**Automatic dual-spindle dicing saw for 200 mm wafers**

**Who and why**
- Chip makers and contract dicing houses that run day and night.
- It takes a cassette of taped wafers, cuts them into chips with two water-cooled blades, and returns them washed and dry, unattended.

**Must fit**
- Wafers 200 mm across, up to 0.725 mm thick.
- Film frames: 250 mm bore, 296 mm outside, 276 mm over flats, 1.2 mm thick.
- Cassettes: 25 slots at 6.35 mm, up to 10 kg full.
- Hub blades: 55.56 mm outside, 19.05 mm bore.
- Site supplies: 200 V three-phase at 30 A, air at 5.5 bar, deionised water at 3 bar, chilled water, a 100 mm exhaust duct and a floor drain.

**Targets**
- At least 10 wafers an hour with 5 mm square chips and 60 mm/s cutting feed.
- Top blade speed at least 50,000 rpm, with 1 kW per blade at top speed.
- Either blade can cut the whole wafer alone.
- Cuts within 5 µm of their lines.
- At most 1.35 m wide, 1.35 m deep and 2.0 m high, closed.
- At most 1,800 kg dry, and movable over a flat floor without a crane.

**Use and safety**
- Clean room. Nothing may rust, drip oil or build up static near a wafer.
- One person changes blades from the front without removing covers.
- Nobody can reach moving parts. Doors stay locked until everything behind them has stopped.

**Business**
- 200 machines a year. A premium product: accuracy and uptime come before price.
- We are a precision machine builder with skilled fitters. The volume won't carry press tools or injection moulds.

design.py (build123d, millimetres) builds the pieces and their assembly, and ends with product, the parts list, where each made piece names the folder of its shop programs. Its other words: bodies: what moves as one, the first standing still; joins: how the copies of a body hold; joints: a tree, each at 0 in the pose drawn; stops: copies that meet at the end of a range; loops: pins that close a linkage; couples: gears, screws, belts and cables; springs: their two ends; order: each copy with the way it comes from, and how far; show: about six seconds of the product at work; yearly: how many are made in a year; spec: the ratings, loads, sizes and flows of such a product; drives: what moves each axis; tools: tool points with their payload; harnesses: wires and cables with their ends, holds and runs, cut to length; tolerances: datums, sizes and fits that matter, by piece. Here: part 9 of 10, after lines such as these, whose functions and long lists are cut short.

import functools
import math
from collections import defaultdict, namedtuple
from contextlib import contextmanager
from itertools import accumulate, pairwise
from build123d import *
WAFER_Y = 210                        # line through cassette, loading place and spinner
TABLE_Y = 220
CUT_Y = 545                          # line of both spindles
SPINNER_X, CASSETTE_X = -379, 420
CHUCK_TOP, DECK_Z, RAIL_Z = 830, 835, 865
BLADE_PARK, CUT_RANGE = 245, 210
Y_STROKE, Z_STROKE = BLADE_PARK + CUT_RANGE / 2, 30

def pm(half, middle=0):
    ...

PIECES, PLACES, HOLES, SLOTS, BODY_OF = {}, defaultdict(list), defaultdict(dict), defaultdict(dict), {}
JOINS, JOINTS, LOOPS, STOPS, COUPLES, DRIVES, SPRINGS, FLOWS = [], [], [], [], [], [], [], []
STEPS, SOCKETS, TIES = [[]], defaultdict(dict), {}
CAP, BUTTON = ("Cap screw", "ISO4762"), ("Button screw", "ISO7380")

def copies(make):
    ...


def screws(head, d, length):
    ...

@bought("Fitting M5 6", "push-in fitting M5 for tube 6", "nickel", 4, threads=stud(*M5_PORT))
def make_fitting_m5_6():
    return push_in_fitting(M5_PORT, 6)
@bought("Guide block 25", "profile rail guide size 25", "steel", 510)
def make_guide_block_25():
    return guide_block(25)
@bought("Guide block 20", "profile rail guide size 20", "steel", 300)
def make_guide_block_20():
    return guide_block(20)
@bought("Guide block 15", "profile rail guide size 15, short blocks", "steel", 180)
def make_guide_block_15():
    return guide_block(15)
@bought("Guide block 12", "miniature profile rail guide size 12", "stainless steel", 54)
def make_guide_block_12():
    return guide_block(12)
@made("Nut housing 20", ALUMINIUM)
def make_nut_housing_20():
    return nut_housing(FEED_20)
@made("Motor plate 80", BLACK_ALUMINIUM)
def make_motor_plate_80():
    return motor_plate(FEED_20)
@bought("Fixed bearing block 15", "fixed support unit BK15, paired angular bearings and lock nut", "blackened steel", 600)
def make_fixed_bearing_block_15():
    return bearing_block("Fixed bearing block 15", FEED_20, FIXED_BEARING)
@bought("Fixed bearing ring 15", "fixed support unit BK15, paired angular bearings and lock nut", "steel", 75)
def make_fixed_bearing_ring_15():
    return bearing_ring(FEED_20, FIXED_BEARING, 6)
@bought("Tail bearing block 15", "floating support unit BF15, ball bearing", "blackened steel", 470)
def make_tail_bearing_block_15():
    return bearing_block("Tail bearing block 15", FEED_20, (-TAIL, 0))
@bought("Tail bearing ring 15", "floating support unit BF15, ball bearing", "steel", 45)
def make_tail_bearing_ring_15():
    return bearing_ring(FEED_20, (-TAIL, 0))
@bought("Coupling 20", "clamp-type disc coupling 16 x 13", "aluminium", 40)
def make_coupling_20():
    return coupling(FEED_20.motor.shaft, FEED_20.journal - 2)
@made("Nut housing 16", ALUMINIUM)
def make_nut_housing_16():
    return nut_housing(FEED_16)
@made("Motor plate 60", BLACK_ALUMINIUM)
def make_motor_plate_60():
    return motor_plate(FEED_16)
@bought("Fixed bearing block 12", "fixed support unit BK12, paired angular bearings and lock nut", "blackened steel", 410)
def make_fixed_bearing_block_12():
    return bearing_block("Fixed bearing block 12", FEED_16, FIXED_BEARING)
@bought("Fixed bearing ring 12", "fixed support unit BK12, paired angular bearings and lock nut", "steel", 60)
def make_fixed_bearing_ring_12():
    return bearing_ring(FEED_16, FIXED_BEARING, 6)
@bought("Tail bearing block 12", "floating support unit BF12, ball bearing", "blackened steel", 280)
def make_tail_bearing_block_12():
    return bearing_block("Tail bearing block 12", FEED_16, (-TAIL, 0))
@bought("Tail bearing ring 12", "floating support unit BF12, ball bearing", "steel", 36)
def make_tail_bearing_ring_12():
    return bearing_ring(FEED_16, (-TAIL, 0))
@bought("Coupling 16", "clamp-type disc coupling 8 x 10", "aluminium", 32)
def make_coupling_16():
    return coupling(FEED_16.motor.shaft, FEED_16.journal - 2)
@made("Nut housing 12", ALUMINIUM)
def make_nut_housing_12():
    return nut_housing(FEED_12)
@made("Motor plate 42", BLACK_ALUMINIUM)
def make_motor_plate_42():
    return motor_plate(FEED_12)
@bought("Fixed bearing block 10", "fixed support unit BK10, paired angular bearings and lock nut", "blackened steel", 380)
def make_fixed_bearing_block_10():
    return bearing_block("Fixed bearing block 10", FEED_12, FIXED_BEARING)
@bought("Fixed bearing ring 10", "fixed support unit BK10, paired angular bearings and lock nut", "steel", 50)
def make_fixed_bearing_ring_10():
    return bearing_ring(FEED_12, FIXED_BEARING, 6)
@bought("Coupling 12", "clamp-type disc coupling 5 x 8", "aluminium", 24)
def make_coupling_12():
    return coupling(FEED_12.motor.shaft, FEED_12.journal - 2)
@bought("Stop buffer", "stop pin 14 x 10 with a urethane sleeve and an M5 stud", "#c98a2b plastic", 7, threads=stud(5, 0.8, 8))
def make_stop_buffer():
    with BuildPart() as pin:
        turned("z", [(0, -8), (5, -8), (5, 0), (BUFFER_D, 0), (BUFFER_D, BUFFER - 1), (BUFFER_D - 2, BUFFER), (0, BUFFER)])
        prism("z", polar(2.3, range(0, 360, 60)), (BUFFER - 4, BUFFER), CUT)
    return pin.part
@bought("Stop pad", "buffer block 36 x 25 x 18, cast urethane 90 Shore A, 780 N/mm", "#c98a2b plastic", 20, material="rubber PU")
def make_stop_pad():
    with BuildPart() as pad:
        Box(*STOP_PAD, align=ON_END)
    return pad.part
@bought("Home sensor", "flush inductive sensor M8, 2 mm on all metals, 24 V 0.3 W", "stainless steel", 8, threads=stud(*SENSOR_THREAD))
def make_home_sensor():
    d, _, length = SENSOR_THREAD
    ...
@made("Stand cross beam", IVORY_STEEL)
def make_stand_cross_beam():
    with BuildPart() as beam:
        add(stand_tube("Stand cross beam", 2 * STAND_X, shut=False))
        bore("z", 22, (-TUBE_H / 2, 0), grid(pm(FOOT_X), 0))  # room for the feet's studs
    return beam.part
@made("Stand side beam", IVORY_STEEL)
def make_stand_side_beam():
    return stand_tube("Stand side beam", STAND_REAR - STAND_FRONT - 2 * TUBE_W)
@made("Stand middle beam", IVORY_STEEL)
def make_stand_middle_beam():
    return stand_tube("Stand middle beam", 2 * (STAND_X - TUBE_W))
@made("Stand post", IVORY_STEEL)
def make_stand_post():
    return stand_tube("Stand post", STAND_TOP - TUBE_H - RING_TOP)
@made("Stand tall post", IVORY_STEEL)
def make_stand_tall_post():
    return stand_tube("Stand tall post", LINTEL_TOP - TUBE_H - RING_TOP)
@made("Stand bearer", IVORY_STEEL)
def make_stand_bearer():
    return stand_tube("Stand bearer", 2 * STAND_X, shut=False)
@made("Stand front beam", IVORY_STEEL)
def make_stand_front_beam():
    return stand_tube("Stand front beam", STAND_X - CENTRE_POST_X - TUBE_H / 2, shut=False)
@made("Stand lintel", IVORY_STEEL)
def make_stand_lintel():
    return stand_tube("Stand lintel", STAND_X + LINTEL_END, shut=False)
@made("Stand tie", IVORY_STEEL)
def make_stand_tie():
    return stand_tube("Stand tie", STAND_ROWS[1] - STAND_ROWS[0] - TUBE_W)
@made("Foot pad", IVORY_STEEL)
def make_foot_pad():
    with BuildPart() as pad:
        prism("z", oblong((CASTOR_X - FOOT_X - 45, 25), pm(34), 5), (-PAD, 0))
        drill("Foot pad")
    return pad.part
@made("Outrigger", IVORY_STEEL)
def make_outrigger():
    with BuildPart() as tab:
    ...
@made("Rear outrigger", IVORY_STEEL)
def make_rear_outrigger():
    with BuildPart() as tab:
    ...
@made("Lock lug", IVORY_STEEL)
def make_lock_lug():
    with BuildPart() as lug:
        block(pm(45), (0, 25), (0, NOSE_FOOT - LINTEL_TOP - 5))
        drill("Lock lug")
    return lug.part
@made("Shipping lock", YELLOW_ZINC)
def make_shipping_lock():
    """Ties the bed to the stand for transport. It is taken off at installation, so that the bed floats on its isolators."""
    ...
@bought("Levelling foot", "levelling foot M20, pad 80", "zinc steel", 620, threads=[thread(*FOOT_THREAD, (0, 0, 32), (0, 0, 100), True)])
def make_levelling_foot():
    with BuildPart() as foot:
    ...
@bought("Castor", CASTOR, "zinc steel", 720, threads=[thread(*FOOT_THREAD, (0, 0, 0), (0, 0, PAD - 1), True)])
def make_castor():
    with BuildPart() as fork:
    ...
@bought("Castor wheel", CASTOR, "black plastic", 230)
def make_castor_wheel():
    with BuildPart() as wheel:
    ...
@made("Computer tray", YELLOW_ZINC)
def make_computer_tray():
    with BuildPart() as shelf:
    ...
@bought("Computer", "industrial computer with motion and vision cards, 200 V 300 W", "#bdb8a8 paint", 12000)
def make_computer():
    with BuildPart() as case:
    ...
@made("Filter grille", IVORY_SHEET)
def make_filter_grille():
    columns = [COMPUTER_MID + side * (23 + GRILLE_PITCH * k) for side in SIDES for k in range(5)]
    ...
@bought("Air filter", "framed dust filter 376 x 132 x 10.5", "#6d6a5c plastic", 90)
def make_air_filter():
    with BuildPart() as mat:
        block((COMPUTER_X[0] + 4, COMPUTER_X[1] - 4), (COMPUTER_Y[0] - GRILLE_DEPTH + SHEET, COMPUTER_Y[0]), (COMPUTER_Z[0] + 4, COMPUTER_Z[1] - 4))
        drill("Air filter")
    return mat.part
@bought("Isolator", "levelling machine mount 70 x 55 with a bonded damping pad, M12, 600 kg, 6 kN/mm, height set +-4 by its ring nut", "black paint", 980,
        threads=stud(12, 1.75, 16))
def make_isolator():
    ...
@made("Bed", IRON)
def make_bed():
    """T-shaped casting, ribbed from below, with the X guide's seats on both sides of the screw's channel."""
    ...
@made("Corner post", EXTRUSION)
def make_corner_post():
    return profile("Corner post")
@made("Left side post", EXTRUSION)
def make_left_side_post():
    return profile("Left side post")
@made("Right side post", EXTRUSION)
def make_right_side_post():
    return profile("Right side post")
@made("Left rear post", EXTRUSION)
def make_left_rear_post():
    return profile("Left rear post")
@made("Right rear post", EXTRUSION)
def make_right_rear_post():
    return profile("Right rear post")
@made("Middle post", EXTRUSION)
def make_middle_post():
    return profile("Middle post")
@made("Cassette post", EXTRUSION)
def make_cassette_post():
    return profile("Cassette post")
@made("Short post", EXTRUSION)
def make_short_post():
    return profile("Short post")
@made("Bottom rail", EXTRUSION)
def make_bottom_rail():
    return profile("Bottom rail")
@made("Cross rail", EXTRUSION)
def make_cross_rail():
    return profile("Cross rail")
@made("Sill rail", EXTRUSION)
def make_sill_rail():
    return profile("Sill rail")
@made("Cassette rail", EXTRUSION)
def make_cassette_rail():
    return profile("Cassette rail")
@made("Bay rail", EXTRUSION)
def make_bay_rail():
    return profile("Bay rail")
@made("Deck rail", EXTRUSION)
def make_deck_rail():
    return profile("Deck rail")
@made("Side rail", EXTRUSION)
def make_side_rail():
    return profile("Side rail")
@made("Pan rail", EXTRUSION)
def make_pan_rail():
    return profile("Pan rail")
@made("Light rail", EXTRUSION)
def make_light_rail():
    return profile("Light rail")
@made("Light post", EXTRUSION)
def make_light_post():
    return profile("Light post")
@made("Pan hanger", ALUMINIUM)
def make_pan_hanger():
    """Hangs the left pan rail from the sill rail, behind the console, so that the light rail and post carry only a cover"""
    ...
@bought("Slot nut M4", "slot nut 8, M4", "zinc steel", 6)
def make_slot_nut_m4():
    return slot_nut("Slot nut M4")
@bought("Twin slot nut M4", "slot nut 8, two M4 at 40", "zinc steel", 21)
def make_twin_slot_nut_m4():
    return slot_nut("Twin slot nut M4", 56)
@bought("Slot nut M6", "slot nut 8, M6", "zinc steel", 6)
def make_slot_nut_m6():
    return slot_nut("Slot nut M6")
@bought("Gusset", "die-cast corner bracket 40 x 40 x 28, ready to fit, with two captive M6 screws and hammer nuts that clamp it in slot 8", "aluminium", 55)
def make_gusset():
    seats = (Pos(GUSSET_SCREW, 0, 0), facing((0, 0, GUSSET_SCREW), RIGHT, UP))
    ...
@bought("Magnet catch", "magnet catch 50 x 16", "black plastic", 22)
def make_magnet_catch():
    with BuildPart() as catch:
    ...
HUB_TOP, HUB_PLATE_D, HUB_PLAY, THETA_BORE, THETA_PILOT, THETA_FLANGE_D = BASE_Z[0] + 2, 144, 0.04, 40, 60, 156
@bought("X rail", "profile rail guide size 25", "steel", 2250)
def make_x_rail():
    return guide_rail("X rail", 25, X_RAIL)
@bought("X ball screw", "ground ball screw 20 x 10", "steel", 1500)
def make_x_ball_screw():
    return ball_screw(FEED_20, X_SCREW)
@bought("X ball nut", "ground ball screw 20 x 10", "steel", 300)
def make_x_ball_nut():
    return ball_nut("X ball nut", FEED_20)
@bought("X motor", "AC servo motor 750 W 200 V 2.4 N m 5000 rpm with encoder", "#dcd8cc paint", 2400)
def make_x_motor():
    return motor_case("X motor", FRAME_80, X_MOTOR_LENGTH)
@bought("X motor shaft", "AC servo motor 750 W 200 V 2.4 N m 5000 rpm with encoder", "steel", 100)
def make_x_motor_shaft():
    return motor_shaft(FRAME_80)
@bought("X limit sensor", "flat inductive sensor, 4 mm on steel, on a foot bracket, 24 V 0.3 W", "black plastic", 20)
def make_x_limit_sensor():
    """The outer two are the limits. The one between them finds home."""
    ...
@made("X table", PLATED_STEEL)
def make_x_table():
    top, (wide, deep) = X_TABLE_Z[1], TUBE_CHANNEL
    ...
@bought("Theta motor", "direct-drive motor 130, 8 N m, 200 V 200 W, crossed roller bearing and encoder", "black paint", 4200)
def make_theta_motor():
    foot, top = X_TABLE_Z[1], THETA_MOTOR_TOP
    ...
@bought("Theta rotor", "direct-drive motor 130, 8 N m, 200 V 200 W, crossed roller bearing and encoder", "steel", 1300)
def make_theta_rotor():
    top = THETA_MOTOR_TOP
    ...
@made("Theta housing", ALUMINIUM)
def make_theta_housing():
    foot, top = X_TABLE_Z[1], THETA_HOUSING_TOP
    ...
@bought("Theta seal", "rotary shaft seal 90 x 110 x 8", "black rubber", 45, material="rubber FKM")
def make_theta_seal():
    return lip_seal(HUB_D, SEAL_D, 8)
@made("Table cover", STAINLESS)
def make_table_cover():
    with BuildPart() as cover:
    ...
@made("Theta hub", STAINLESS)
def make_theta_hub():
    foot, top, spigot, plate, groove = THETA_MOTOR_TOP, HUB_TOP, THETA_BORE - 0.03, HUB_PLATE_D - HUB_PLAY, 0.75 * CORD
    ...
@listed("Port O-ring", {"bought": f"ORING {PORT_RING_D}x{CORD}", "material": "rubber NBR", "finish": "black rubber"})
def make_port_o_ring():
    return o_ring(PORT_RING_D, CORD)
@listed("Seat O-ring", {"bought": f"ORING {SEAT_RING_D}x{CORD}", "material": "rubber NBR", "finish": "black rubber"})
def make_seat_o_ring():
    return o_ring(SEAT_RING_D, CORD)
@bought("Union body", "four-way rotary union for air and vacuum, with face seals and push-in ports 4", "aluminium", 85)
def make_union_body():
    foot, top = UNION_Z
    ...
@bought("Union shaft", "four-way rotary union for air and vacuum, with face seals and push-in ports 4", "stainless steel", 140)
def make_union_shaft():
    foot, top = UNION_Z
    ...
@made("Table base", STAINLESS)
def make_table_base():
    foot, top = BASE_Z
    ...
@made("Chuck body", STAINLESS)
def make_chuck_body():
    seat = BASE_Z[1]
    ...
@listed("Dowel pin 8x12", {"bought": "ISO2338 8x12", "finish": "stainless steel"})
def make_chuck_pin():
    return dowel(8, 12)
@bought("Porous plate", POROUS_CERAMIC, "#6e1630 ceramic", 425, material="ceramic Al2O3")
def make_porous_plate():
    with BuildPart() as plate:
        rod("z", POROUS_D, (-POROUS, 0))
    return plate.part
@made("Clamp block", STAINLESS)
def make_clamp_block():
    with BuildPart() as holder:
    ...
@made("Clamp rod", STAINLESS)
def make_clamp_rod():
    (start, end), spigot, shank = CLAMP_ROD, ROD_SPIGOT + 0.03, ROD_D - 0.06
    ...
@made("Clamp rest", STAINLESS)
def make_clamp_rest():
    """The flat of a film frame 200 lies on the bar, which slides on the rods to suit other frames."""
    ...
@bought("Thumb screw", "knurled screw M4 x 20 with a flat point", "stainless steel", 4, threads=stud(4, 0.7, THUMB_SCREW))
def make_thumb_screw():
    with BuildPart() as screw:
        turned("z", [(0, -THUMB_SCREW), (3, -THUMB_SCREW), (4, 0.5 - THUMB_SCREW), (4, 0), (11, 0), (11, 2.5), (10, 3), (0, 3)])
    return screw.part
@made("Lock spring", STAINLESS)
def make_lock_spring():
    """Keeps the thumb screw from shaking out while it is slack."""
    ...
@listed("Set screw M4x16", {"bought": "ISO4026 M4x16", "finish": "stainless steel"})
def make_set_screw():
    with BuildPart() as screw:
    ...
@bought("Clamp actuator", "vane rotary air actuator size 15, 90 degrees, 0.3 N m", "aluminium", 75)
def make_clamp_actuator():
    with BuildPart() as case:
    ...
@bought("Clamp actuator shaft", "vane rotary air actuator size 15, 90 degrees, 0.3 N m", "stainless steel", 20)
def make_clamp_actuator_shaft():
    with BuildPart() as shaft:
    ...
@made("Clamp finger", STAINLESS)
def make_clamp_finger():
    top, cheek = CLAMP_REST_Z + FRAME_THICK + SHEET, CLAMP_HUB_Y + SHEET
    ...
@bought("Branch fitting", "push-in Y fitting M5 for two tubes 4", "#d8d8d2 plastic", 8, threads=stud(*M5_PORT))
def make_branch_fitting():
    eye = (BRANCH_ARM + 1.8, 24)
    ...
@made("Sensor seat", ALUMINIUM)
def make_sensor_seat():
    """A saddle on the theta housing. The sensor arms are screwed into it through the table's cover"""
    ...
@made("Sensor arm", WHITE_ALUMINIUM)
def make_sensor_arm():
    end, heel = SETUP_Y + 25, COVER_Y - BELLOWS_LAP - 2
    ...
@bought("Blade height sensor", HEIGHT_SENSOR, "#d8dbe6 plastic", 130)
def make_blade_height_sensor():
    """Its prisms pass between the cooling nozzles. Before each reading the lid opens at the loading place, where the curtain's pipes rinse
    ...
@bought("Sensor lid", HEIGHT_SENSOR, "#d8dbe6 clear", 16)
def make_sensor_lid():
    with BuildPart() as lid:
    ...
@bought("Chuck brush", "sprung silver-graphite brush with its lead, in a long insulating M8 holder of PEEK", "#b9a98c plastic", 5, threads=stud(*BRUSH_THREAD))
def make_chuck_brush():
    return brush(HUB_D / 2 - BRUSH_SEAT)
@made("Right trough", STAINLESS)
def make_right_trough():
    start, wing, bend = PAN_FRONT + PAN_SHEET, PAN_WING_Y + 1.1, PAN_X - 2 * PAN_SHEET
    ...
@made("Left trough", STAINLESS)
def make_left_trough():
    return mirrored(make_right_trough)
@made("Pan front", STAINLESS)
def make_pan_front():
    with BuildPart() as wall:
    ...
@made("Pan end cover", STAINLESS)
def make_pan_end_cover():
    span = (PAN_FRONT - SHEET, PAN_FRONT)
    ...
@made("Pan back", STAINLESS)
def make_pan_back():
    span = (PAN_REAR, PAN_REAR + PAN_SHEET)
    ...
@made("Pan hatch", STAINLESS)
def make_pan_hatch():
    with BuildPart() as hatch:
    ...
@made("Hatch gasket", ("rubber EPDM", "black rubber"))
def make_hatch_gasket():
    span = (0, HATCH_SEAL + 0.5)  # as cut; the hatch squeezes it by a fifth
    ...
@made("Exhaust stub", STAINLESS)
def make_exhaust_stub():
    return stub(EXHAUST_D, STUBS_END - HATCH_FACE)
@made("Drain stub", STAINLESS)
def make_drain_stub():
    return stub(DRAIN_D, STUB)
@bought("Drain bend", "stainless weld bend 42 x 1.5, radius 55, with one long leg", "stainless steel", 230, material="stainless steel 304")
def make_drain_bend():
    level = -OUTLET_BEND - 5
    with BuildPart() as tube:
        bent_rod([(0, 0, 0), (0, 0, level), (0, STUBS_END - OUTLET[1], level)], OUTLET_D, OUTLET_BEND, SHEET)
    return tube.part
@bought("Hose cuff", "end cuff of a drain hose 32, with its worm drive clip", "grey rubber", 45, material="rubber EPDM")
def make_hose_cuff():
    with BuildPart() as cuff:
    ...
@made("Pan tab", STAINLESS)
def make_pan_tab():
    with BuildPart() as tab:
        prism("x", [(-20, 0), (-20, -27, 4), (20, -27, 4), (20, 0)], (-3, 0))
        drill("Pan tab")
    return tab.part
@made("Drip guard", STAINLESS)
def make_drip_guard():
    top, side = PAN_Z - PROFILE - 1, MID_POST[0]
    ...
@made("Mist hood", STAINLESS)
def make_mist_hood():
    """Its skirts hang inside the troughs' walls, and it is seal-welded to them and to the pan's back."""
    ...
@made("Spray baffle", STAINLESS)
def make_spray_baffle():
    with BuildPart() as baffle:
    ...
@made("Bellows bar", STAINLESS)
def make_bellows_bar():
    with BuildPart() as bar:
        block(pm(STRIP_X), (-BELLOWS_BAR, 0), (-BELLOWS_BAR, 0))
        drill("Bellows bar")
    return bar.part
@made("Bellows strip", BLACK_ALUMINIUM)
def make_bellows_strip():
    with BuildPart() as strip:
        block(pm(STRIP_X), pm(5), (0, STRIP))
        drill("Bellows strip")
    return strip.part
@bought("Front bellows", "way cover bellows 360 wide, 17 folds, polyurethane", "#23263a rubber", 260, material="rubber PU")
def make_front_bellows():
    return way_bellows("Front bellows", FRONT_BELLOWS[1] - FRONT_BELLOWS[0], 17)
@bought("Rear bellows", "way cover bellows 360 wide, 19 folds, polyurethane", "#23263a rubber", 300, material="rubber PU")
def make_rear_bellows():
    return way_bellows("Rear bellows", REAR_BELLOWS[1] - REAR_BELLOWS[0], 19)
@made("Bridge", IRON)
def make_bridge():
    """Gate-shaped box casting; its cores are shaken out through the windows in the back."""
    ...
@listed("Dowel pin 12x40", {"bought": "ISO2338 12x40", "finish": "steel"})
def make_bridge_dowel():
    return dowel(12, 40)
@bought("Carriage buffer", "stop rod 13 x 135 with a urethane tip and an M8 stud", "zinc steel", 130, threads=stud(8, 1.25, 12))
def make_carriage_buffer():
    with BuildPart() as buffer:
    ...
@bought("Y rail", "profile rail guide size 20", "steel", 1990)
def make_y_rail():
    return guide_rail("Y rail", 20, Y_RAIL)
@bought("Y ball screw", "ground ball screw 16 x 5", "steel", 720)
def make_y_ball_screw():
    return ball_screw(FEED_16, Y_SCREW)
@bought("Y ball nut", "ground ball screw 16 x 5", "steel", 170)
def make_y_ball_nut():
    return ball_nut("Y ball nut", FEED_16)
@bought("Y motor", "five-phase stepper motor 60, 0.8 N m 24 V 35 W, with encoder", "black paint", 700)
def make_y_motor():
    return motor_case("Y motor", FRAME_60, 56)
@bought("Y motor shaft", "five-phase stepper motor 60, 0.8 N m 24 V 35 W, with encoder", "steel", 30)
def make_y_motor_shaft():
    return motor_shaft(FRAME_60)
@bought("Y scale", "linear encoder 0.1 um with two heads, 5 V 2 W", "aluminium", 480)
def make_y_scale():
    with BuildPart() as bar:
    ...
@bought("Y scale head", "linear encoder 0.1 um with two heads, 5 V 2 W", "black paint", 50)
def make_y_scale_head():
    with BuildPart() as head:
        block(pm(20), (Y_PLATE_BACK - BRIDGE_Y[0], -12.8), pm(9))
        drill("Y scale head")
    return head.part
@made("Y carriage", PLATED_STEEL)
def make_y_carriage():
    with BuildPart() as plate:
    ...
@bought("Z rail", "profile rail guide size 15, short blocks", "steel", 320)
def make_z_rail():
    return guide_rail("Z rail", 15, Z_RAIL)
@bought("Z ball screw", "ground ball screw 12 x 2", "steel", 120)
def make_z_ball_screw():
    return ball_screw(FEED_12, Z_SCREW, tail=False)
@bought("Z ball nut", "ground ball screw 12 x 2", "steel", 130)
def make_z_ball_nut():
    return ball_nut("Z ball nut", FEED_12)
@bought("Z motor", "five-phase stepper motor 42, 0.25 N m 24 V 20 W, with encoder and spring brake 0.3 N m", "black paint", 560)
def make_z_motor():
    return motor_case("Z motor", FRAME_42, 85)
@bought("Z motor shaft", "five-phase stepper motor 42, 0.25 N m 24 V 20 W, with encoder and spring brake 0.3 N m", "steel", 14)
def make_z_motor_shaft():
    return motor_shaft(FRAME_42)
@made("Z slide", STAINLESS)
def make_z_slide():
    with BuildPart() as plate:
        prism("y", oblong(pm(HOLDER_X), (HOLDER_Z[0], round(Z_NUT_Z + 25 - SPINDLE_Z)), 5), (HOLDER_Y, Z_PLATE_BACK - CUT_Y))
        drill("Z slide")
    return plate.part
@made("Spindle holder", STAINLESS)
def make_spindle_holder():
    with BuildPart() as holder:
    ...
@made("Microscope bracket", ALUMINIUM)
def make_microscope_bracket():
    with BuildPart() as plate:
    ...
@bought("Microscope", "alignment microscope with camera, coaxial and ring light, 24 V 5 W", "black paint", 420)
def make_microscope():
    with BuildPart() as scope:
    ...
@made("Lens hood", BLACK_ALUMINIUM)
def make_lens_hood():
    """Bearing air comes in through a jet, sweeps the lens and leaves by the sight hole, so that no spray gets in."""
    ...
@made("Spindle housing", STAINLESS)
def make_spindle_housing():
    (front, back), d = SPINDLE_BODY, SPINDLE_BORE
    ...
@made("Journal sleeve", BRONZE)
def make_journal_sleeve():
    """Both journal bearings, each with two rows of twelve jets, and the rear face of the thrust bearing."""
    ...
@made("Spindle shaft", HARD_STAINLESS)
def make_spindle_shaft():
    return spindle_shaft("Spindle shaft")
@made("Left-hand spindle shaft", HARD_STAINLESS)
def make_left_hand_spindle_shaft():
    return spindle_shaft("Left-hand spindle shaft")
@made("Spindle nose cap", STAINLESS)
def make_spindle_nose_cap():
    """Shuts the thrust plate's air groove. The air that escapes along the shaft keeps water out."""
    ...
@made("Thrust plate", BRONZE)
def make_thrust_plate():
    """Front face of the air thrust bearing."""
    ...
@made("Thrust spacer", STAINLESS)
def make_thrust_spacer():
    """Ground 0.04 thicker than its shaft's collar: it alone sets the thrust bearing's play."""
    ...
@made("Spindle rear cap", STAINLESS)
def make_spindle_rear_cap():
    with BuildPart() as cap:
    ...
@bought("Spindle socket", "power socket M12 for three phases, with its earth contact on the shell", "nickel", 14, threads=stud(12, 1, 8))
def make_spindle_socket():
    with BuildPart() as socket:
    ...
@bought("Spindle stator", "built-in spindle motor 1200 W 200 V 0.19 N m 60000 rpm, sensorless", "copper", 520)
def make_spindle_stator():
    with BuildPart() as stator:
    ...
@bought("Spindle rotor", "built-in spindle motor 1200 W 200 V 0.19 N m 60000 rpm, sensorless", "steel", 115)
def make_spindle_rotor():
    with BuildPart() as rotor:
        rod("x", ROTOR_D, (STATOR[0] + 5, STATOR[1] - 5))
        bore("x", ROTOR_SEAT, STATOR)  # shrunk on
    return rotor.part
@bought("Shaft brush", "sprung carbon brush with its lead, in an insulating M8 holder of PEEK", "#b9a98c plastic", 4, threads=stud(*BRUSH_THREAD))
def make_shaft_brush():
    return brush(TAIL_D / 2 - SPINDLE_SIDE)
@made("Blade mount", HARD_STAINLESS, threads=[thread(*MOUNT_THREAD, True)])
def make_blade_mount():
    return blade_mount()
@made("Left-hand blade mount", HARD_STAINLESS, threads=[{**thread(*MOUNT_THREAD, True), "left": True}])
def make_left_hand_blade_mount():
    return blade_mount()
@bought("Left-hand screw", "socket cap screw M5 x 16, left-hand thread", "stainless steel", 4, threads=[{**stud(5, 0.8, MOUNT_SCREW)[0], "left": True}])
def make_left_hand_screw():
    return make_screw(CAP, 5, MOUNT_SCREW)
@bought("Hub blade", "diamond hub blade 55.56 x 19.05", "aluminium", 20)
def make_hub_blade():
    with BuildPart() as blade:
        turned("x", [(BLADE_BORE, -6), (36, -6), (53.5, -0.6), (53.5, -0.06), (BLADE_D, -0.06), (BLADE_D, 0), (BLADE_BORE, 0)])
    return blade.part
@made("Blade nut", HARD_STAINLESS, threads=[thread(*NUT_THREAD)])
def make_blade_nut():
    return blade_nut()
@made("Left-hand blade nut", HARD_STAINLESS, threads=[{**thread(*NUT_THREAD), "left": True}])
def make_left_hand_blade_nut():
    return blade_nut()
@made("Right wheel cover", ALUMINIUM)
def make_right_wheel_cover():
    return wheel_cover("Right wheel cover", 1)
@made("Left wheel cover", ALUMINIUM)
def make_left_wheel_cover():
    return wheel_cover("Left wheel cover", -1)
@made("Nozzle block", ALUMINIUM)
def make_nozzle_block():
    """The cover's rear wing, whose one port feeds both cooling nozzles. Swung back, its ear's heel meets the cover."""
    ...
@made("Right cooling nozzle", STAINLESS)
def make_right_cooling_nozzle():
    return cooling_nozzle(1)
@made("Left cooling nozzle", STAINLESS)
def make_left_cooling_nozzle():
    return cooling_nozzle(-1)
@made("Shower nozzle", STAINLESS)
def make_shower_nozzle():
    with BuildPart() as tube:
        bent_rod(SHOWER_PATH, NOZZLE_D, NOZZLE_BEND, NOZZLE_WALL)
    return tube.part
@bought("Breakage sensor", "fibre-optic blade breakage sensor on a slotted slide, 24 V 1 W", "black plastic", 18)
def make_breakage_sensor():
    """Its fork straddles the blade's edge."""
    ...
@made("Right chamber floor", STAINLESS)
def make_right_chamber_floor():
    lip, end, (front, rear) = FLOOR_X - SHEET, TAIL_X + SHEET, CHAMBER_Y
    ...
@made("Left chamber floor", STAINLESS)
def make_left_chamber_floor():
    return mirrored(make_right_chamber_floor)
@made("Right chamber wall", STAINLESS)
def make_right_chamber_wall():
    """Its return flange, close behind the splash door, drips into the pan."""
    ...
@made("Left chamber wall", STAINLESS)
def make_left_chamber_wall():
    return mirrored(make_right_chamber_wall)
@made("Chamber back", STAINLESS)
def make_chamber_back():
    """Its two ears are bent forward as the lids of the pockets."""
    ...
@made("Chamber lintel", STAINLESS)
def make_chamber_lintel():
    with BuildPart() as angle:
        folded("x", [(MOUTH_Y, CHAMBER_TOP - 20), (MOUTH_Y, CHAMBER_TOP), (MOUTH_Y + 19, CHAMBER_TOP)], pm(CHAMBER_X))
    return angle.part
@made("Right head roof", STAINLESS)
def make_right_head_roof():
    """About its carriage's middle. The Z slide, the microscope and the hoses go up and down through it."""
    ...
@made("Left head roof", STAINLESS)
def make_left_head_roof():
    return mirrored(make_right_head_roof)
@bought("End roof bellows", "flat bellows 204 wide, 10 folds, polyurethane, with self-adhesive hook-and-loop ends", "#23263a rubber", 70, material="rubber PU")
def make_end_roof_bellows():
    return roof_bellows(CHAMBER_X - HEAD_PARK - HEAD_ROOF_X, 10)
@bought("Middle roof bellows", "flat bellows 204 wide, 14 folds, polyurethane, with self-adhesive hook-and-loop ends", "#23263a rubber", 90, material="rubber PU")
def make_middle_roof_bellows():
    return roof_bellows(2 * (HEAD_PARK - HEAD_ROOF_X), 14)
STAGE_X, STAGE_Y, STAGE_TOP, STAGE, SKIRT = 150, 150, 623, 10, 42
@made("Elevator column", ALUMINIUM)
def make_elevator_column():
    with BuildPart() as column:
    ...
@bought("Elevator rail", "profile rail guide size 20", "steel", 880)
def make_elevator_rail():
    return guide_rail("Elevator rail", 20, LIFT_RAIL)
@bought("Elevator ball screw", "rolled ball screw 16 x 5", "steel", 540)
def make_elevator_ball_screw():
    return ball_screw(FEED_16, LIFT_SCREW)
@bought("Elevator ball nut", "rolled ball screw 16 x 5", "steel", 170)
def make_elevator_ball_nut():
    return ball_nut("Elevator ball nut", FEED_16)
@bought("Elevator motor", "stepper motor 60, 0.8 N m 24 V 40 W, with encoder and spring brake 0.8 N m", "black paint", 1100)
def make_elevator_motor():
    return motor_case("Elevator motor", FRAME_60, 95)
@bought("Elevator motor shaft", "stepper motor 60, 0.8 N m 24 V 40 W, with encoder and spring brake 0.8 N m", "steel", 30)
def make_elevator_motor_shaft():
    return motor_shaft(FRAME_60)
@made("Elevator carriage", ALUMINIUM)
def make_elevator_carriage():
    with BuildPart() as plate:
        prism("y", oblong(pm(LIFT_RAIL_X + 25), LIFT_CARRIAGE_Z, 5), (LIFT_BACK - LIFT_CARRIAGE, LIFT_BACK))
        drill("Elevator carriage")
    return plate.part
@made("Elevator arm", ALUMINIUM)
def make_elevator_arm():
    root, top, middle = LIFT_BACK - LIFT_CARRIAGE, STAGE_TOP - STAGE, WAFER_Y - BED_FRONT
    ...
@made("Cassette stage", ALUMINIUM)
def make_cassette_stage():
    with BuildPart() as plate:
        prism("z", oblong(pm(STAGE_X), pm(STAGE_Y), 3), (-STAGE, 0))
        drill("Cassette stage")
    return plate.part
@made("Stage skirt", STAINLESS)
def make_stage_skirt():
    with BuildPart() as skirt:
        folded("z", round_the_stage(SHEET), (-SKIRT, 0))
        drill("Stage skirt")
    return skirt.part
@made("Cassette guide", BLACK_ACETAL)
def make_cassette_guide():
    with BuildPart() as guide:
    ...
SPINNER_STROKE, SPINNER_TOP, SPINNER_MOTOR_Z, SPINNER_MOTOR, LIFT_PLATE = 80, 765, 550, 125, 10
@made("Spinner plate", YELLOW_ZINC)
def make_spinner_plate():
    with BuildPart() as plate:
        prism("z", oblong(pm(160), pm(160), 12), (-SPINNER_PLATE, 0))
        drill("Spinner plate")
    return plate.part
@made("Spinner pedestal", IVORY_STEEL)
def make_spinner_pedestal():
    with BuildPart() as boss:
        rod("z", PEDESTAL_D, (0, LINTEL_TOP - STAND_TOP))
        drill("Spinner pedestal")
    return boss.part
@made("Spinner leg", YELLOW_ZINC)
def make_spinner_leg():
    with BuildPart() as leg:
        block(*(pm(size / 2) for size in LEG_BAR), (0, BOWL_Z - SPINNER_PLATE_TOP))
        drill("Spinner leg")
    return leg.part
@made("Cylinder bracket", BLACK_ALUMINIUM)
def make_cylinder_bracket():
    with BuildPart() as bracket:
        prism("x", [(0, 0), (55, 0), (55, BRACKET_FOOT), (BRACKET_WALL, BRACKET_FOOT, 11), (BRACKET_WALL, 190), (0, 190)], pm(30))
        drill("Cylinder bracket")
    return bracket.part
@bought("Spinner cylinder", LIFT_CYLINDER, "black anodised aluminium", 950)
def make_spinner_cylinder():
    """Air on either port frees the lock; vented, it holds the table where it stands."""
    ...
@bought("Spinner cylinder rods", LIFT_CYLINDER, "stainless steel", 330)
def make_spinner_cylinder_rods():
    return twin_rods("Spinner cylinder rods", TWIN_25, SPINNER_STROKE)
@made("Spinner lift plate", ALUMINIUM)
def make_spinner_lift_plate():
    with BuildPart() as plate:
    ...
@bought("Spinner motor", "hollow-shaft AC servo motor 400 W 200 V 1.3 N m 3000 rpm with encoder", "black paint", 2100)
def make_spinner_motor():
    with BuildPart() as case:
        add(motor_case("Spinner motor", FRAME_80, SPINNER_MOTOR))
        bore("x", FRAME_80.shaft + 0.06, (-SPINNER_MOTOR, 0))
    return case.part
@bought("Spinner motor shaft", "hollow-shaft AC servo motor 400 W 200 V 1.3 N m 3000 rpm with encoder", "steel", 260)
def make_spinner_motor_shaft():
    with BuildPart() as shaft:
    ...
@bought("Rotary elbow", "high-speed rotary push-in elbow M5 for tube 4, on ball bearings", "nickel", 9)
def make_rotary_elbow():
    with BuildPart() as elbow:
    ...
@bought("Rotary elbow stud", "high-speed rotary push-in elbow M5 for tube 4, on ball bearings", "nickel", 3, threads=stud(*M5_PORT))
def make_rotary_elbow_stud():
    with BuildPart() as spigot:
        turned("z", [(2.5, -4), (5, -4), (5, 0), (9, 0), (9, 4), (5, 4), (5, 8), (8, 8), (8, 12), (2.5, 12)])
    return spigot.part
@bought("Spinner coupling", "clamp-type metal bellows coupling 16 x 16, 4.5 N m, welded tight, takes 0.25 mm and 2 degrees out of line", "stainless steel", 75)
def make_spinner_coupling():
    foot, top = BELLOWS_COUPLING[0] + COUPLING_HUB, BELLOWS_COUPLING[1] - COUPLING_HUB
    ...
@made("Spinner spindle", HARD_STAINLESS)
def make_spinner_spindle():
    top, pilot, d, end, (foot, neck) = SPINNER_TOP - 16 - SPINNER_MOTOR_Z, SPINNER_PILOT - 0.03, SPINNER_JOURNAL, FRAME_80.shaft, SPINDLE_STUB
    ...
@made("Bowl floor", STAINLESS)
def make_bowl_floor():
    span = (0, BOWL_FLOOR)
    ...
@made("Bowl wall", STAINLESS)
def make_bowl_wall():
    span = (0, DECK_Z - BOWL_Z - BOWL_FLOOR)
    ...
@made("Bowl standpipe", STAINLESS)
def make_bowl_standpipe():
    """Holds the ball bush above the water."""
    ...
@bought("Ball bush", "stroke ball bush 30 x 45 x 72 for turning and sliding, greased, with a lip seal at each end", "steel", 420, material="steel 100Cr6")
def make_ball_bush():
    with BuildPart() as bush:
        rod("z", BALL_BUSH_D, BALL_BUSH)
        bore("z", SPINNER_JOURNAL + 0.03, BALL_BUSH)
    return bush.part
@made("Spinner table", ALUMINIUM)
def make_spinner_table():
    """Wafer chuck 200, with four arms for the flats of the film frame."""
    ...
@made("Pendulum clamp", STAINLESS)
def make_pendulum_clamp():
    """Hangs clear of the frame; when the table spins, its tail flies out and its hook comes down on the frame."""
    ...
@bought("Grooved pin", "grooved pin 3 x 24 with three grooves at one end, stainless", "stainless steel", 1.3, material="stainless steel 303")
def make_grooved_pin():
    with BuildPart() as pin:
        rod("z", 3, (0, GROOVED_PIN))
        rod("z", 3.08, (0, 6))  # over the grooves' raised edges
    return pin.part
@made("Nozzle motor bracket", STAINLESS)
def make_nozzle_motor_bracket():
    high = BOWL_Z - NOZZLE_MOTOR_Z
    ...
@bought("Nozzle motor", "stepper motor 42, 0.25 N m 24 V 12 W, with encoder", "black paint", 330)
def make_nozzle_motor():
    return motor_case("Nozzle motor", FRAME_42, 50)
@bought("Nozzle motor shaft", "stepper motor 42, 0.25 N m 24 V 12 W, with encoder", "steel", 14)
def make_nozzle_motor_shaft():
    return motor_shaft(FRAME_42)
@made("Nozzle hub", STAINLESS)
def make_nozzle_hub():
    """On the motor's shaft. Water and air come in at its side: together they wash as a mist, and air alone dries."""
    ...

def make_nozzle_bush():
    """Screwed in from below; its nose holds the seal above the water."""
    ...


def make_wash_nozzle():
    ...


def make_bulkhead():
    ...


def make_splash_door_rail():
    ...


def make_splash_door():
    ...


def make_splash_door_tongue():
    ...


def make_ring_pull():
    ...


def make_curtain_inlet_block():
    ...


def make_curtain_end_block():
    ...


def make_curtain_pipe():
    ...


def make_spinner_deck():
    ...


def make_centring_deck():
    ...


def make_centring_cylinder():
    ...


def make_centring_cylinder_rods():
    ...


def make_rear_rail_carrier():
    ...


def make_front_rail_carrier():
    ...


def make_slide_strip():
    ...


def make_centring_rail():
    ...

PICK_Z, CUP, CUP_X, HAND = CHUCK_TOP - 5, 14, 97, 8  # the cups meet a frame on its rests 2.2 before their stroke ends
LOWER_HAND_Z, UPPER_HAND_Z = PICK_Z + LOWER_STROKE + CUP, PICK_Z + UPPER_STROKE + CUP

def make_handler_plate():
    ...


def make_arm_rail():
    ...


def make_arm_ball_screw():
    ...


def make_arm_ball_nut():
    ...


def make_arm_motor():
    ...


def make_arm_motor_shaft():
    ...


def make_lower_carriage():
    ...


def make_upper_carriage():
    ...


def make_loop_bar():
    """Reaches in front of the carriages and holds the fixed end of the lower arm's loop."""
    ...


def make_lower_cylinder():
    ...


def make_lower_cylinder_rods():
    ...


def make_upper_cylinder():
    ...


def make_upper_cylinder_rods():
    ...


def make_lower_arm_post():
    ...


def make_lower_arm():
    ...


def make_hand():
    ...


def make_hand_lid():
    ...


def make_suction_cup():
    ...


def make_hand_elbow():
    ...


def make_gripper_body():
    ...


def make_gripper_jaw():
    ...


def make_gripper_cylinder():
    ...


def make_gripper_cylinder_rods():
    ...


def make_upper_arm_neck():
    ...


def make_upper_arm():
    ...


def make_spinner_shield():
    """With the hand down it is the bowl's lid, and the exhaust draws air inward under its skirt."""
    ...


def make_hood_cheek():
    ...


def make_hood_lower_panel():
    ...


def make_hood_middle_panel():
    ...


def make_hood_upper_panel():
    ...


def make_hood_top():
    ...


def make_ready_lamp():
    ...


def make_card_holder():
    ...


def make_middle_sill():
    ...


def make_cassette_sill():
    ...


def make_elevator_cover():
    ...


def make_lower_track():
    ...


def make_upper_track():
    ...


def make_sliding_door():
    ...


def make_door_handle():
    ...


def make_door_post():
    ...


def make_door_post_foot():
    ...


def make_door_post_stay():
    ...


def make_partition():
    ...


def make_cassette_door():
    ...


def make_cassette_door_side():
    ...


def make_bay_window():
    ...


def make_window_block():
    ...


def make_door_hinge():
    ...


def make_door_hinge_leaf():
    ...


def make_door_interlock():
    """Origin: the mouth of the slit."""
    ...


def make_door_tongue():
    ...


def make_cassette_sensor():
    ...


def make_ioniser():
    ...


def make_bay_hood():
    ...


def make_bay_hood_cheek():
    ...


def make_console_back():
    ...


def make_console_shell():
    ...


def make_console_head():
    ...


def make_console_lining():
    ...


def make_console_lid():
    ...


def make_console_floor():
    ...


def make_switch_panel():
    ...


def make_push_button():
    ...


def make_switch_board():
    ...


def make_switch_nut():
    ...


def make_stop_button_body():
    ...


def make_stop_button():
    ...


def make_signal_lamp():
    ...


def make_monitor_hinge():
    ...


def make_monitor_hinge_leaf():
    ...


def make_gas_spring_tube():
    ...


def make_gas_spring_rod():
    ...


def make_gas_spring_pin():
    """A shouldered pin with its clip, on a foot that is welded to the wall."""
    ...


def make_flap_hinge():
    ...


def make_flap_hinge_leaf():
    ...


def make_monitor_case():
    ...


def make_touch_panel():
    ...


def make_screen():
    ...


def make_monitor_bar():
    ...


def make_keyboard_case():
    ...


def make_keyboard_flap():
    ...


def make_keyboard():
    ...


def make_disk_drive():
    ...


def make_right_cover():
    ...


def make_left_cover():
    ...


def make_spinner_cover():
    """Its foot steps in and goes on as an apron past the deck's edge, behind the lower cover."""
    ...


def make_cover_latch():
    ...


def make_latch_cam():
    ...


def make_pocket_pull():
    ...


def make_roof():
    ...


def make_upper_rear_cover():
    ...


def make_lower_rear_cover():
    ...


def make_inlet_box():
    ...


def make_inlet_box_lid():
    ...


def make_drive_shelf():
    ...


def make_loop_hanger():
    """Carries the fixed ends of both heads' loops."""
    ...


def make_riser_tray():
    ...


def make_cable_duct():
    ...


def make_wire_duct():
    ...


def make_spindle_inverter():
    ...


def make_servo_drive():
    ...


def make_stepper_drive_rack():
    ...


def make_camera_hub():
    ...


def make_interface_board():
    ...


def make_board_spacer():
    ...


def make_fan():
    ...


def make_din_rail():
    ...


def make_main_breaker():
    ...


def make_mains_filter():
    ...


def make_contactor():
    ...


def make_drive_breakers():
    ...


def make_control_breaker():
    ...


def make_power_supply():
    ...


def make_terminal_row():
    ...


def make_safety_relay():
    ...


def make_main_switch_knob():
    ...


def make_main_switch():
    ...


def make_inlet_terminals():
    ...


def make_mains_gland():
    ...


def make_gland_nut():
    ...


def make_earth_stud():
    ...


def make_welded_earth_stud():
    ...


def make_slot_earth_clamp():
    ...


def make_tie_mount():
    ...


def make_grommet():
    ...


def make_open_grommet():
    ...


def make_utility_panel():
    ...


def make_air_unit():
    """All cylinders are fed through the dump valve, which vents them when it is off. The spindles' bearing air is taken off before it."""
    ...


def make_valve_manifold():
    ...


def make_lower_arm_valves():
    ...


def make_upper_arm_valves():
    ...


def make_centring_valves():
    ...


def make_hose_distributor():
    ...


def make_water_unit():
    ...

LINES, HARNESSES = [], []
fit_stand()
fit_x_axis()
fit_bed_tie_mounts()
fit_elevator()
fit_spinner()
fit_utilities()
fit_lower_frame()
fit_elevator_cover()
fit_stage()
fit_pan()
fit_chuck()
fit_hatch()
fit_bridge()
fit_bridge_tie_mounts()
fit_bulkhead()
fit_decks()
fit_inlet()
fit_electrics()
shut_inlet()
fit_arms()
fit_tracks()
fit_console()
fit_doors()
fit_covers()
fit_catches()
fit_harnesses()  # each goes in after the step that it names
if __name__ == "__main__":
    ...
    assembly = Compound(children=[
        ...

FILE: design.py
        *copies(make_nozzle_bush),  # Nozzle bush
        *copies(make_wash_nozzle),  # Wash nozzle
        *copies(make_bulkhead),  # Bulkhead
        *copies(make_splash_door_rail),  # Splash door rail
        *copies(make_splash_door),  # Splash door
        *copies(make_splash_door_tongue),  # Splash door tongue
        *copies(make_ring_pull),  # Ring pull
        *copies(make_curtain_inlet_block),  # Curtain inlet block
        *copies(make_curtain_end_block),  # Curtain end block
        *copies(make_curtain_pipe),  # Curtain pipe
        *copies(make_spinner_deck),  # Spinner deck
        *copies(make_centring_deck),  # Centring deck
        *copies(make_centring_cylinder),  # Centring cylinder
        *copies(make_centring_cylinder_rods),  # Centring cylinder rods
        *copies(make_rear_rail_carrier),  # Rear rail carrier
        *copies(make_front_rail_carrier),  # Front rail carrier
        *copies(make_slide_strip),  # Slide strip
        *copies(make_centring_rail),  # Centring rail
        *copies(make_handler_plate),  # Handler plate
        *copies(make_arm_rail),  # Arm rail
        *copies(make_arm_ball_screw),  # Arm ball screw
        *copies(make_arm_ball_nut),  # Arm ball nut
        *copies(make_arm_motor),  # Arm motor
        *copies(make_arm_motor_shaft),  # Arm motor shaft
        *copies(make_lower_carriage),  # Lower carriage
        *copies(make_upper_carriage),  # Upper carriage
        *copies(make_loop_bar),  # Loop bar
        *copies(make_lower_cylinder),  # Lower cylinder
        *copies(make_lower_cylinder_rods),  # Lower cylinder rods
        *copies(make_upper_cylinder),  # Upper cylinder
        *copies(make_upper_cylinder_rods),  # Upper cylinder rods
        *copies(make_lower_arm_post),  # Lower arm post
        *copies(make_lower_arm),  # Lower arm
        *copies(make_hand),  # Hand
        *copies(make_hand_lid),  # Hand lid
        *copies(make_suction_cup),  # Suction cup
        *copies(make_hand_elbow),  # Hand elbow
        *copies(make_gripper_body),  # Gripper body
        *copies(make_gripper_jaw),  # Gripper jaw
        *copies(make_gripper_cylinder),  # Gripper cylinder
        *copies(make_gripper_cylinder_rods),  # Gripper cylinder rods
        *copies(make_upper_arm_neck),  # Upper arm neck
        *copies(make_upper_arm),  # Upper arm
        *copies(make_spinner_shield),  # Spinner shield
        *copies(make_hood_cheek),  # Hood cheek
        *copies(make_hood_lower_panel),  # Hood lower panel
        *copies(make_hood_middle_panel),  # Hood middle panel
        *copies(make_hood_upper_panel),  # Hood upper panel
        *copies(make_hood_top),  # Hood top
        *copies(make_ready_lamp),  # Ready lamp
        *copies(make_card_holder),  # Card holder
        *copies(make_middle_sill),  # Middle sill
        *copies(make_cassette_sill),  # Cassette sill
        *copies(make_elevator_cover),  # Elevator cover
        *copies(make_lower_track),  # Lower track
        *copies(make_upper_track),  # Upper track
        *copies(make_sliding_door),  # Sliding door
        *copies(make_door_handle),  # Door handle
        *copies(make_door_post),  # Door post
        *copies(make_door_post_foot),  # Door post foot
        *copies(make_door_post_stay),  # Door post stay
        *copies(make_partition),  # Partition
        *copies(make_cassette_door),  # Cassette door
        *copies(make_cassette_door_side),  # Cassette door side
        *copies(make_bay_window),  # Bay window
        *copies(make_window_block),  # Window block
        *copies(make_door_hinge),  # Door hinge
        *copies(make_door_hinge_leaf),  # Door hinge leaf
        *copies(make_door_interlock),  # Door interlock
        *copies(make_door_tongue),  # Door tongue
        *copies(make_cassette_sensor),  # Cassette sensor
        *copies(make_ioniser),  # Ioniser
        *copies(make_bay_hood),  # Bay hood
        *copies(make_bay_hood_cheek),  # Bay hood cheek
        *copies(make_console_back),  # Console back
        *copies(make_console_shell),  # Console shell
        *copies(make_console_head),  # Console head
        *copies(make_console_lining),  # Console lining
        *copies(make_console_lid),  # Console lid
        *copies(make_console_floor),  # Console floor
        *copies(make_switch_panel),  # Switch panel
        *copies(make_push_button),  # Push button
        *copies(make_switch_board),  # Switch board
        *copies(make_switch_nut),  # Switch nut
        *copies(make_stop_button_body),  # Stop button body
        *copies(make_stop_button),  # Stop button
        *copies(make_signal_lamp),  # Signal lamp
        *copies(make_monitor_hinge),  # Monitor hinge
        *copies(make_monitor_hinge_leaf),  # Monitor hinge leaf
        *copies(make_gas_spring_tube),  # Gas spring tube
        *copies(make_gas_spring_rod),  # Gas spring rod
        *copies(make_gas_spring_pin),  # Gas spring pin
        *copies(make_flap_hinge),  # Flap hinge
        *copies(make_flap_hinge_leaf),  # Flap hinge leaf
        *copies(make_monitor_case),  # Monitor case
        *copies(make_touch_panel),  # Touch panel
        *copies(make_screen),  # Screen
        *copies(make_monitor_bar),  # Monitor bar
        *copies(make_keyboard_case),  # Keyboard case
        *copies(make_keyboard_flap),  # Keyboard flap
        *copies(make_keyboard),  # Keyboard
        *copies(make_disk_drive),  # Disk drive
        *copies(make_right_cover),  # Right cover
        *copies(make_left_cover),  # Left cover
        *copies(make_spinner_cover),  # Spinner cover
        *copies(make_cover_latch),  # Cover latch
        *copies(make_latch_cam),  # Latch cam
        *copies(make_pocket_pull),  # Pocket pull
        *copies(make_roof),  # Roof
        *copies(make_upper_rear_cover),  # Upper rear cover
        *copies(make_lower_rear_cover),  # Lower rear cover
        *copies(make_inlet_box),  # Inlet box
        *copies(make_inlet_box_lid),  # Inlet box lid
        *copies(make_drive_shelf),  # Drive shelf
        *copies(make_loop_hanger),  # Loop hanger
        *copies(make_riser_tray),  # Riser tray
        *copies(make_cable_duct),  # Cable duct
        *copies(make_wire_duct),  # Wire duct
        *copies(make_spindle_inverter),  # Spindle inverter
        *copies(make_servo_drive),  # Servo drive
        *copies(make_stepper_drive_rack),  # Stepper drive rack
        *copies(make_camera_hub),  # Camera hub
        *copies(make_interface_board),  # Interface board
        *copies(make_board_spacer),  # Board spacer
        *copies(make_fan),  # Fan
        *copies(make_din_rail),  # DIN rail
        *copies(make_main_breaker),  # Main breaker
        *copies(make_mains_filter),  # Mains filter
        *copies(make_contactor),  # Contactor
        *copies(make_drive_breakers),  # Drive breakers
        *copies(make_control_breaker),  # Control breaker
        *copies(make_power_supply),  # Power supply
        *copies(make_terminal_row),  # Terminal row
        *copies(make_safety_relay),  # Safety relay
        *copies(make_main_switch_knob),  # Main switch knob
        *copies(make_main_switch),  # Main switch
        *copies(make_inlet_terminals),  # Inlet terminals
        *copies(make_mains_gland),  # Mains gland
        *copies(make_gland_nut),  # Gland nut
        *copies(make_earth_stud),  # Earth stud
        *copies(make_welded_earth_stud),  # Welded earth stud
        *copies(make_slot_earth_clamp),  # Slot earth clamp
        *copies(make_tie_mount),  # Tie mount
        *copies(make_grommet),  # Grommet
        *copies(make_open_grommet),  # Open grommet
        *copies(make_utility_panel),  # Utility panel
        *copies(make_air_unit),  # Air unit
        *copies(make_valve_manifold),  # Valve manifold
        *copies(make_lower_arm_valves),  # Lower arm valves
        *copies(make_upper_arm_valves),  # Upper arm valves
        *copies(make_centring_valves),  # Centring valves
        *copies(make_hose_distributor),  # Hose distributor
        *copies(make_water_unit),  # Water unit
        *screws(BUTTON, 3, 4),  # Button screw M3x4
        *screws(BUTTON, 3, 5),  # Button screw M3x5
        *screws(BUTTON, 3, 6),  # Button screw M3x6
        *screws(BUTTON, 3, 8),  # Button screw M3x8
        *screws(BUTTON, 3, 16),  # Button screw M3x16
        *screws(BUTTON, 4, 8),  # Button screw M4x8
        *screws(BUTTON, 4, 10),  # Button screw M4x10
        *screws(BUTTON, 4, 12),  # Button screw M4x12
        *screws(BUTTON, 6, 10),  # Button screw M6x10
        *screws(CAP, 3, 10),  # Cap screw M3x10
        *screws(CAP, 4, 6),  # Cap screw M4x6
        *screws(CAP, 4, 12),  # Cap screw M4x12
        *screws(CAP, 4, 16),  # Cap screw M4x16
        *screws(CAP, 4, 25),  # Cap screw M4x25
        *screws(CAP, 5, 16),  # Cap screw M5x16
        *screws(CAP, 5, 20),  # Cap screw M5x20
        *screws(CAP, 5, 25),  # Cap screw M5x25
        *screws(CAP, 5, 35),  # Cap screw M5x35
        *screws(CAP, 6, 20),  # Cap screw M6x20
        *screws(CAP, 6, 30),  # Cap screw M6x30
        *screws(CAP, 6, 40),  # Cap screw M6x40
        *screws(CAP, 6, 45),  # Cap screw M6x45
        *screws(CAP, 8, 25),  # Cap screw M8x25
        *screws(CAP, 8, 40),  # Cap screw M8x40
        *screws(CAP, 12, 25),  # Cap screw M12x25
        *screws(CAP, 12, 70),  # Cap screw M12x70
        *screws(CAP, 16, 70),  # Cap screw M16x70
    ])

CLAMPS, RAILS = [f"clamp {k}" for k in (1, 2, 3, 4)], ["rear centring rail", "front centring rail"]
CUT_START, CUT_END = pm(CUT_RANGE / 2, CUT_Y - TABLE_Y)
FRAME_DRAWN, FRAME_PICK = 54, 19  # the lower arm when its gripper has drawn the frame over the chuck; its hand on the frame in the rails
BLADES_DOWN, BLADES_UP = (dict.fromkeys(("z1 axis", "z2 axis"), z) for z in (Z_STROKE - 0.1, 0))

product = {
    "name": "automatic twin-spindle wafer dicing saw",
    "yearly": 200,
    "pieces": {k: v for k, v in PIECES.items() if PLACES[k]},
    "bodies": {body: [name for name in BODY_OF if BODY_OF[name] == body] for body in dict.fromkeys(BODY_OF.values())},
    "joins": JOINS,
    "joints": JOINTS,
    "loops": LOOPS,
    "stops": STOPS,
    "couples": COUPLES,
    "drives": DRIVES,
    "springs": SPRINGS,
    "tools": [{"on": "Chuck body-1", "at": [0, TABLE_Y, CHUCK_TOP], "payload_kg": 0.3},  # a wafer on its film frame
              {"on": "Spinner table-1", "at": [SPINNER_X, WAFER_Y, SPINNER_TOP], "payload_kg": 0.3},
              {"on": "Hand-1", "at": [SPINNER_X, WAFER_Y, LOWER_HAND_Z - CUP], "payload_kg": 0.3},
              {"on": "Hand-2", "at": [SPINNER_X, WAFER_Y, UPPER_HAND_Z - CUP], "payload_kg": 0.3},
              {"on": "Cassette stage-1", "at": [CASSETTE_X, WAFER_Y, STAGE_TOP], "payload_kg": 10}],  # a cassette of 25
    # Mains 3 x 200 V 30 A: cord, gland, terminals in the inlet box, main switch in the rear cover, main breaker, filter. From the filter the
    #   contactor feeds the drive breakers (two spindle inverters, three servo drives), and the control breaker the computer and the 24 V supply.
    # Earth, 6 mm2 to a stud each: stand, inlet box, drive shelf, bridge, cabinet frame, both side covers, roof and upper rear cover.
    # 24 V 20 A through the fused terminal row: stepper rack, interface board, safety relay, camera hub, fan. Air 5 bar, water 2 to 4 bar.
    # Spindle inverters 1, 2: spindles, 1.2 kW 6 A each. Servo drives 1, 2, 3: X motor 750 W, theta motor 200 W, spinner motor 400 W.
    # Stepper rack: Y1, Y2 with their scale heads, Z1, Z2, elevator, both arms and the wash nozzle, 1.5 A each, their home sensors, and the
    #   elevator's cassette and protrusion sensors. Servo drive 1 takes the X axis's home sensor and both limits.
    # Blade setup: each Z channel latches its count and stops on its own height sensor, or when its CLEAR line opens. That line conducts only
    #   while current runs from the spindle's front brush through the shaft to the rear one: a touch, a worn brush or a broken wire opens it.
    #   One chuck brush earths the hub, and a setup starts only while the other reads it as earthed.
    # Safety relay: the stop button and the locks of all four doors, two channels each. It cuts the torque of servos and steppers, dumps the
    #   cylinders' air, and has the inverters brake the spindles (2.2 s from full speed); after 3 s it drops the contactor as the second channel.
    #   It frees the locks only once both inverters report standstill. Without power the doors stay locked.
    # Interface board: the water unit, breakage sensors, shaft and chuck brushes, and four valve islands, which gather the switches near them.
    # Switch board, behind the console: six lit buttons and the signal lamp, on one cable from the interface board.
    # Computer: the drive bus, the microscopes through the camera hub, the interface board over RS-485, touch panel, keyboard, disk.
    "harnesses": HARNESSES,
    "order": STEPS[0],
    "tolerances": {**{name: {"general": "ISO 2768-mK", "datums": [[HUB_PLATE_D / 2 - 3, 0, HUB_TOP], [d / 2, 0, HUB_TOP - 1]],
                             "features": [{"at": [d / 2, 0, HUB_TOP - 1], "size": band}]}
                      for name, d, band in (("Theta hub", HUB_PLATE_D - HUB_PLAY, "h7"), ("Table base", HUB_PLATE_D, "H7"))},
                   "together": [["Bed", "Bridge"]]},
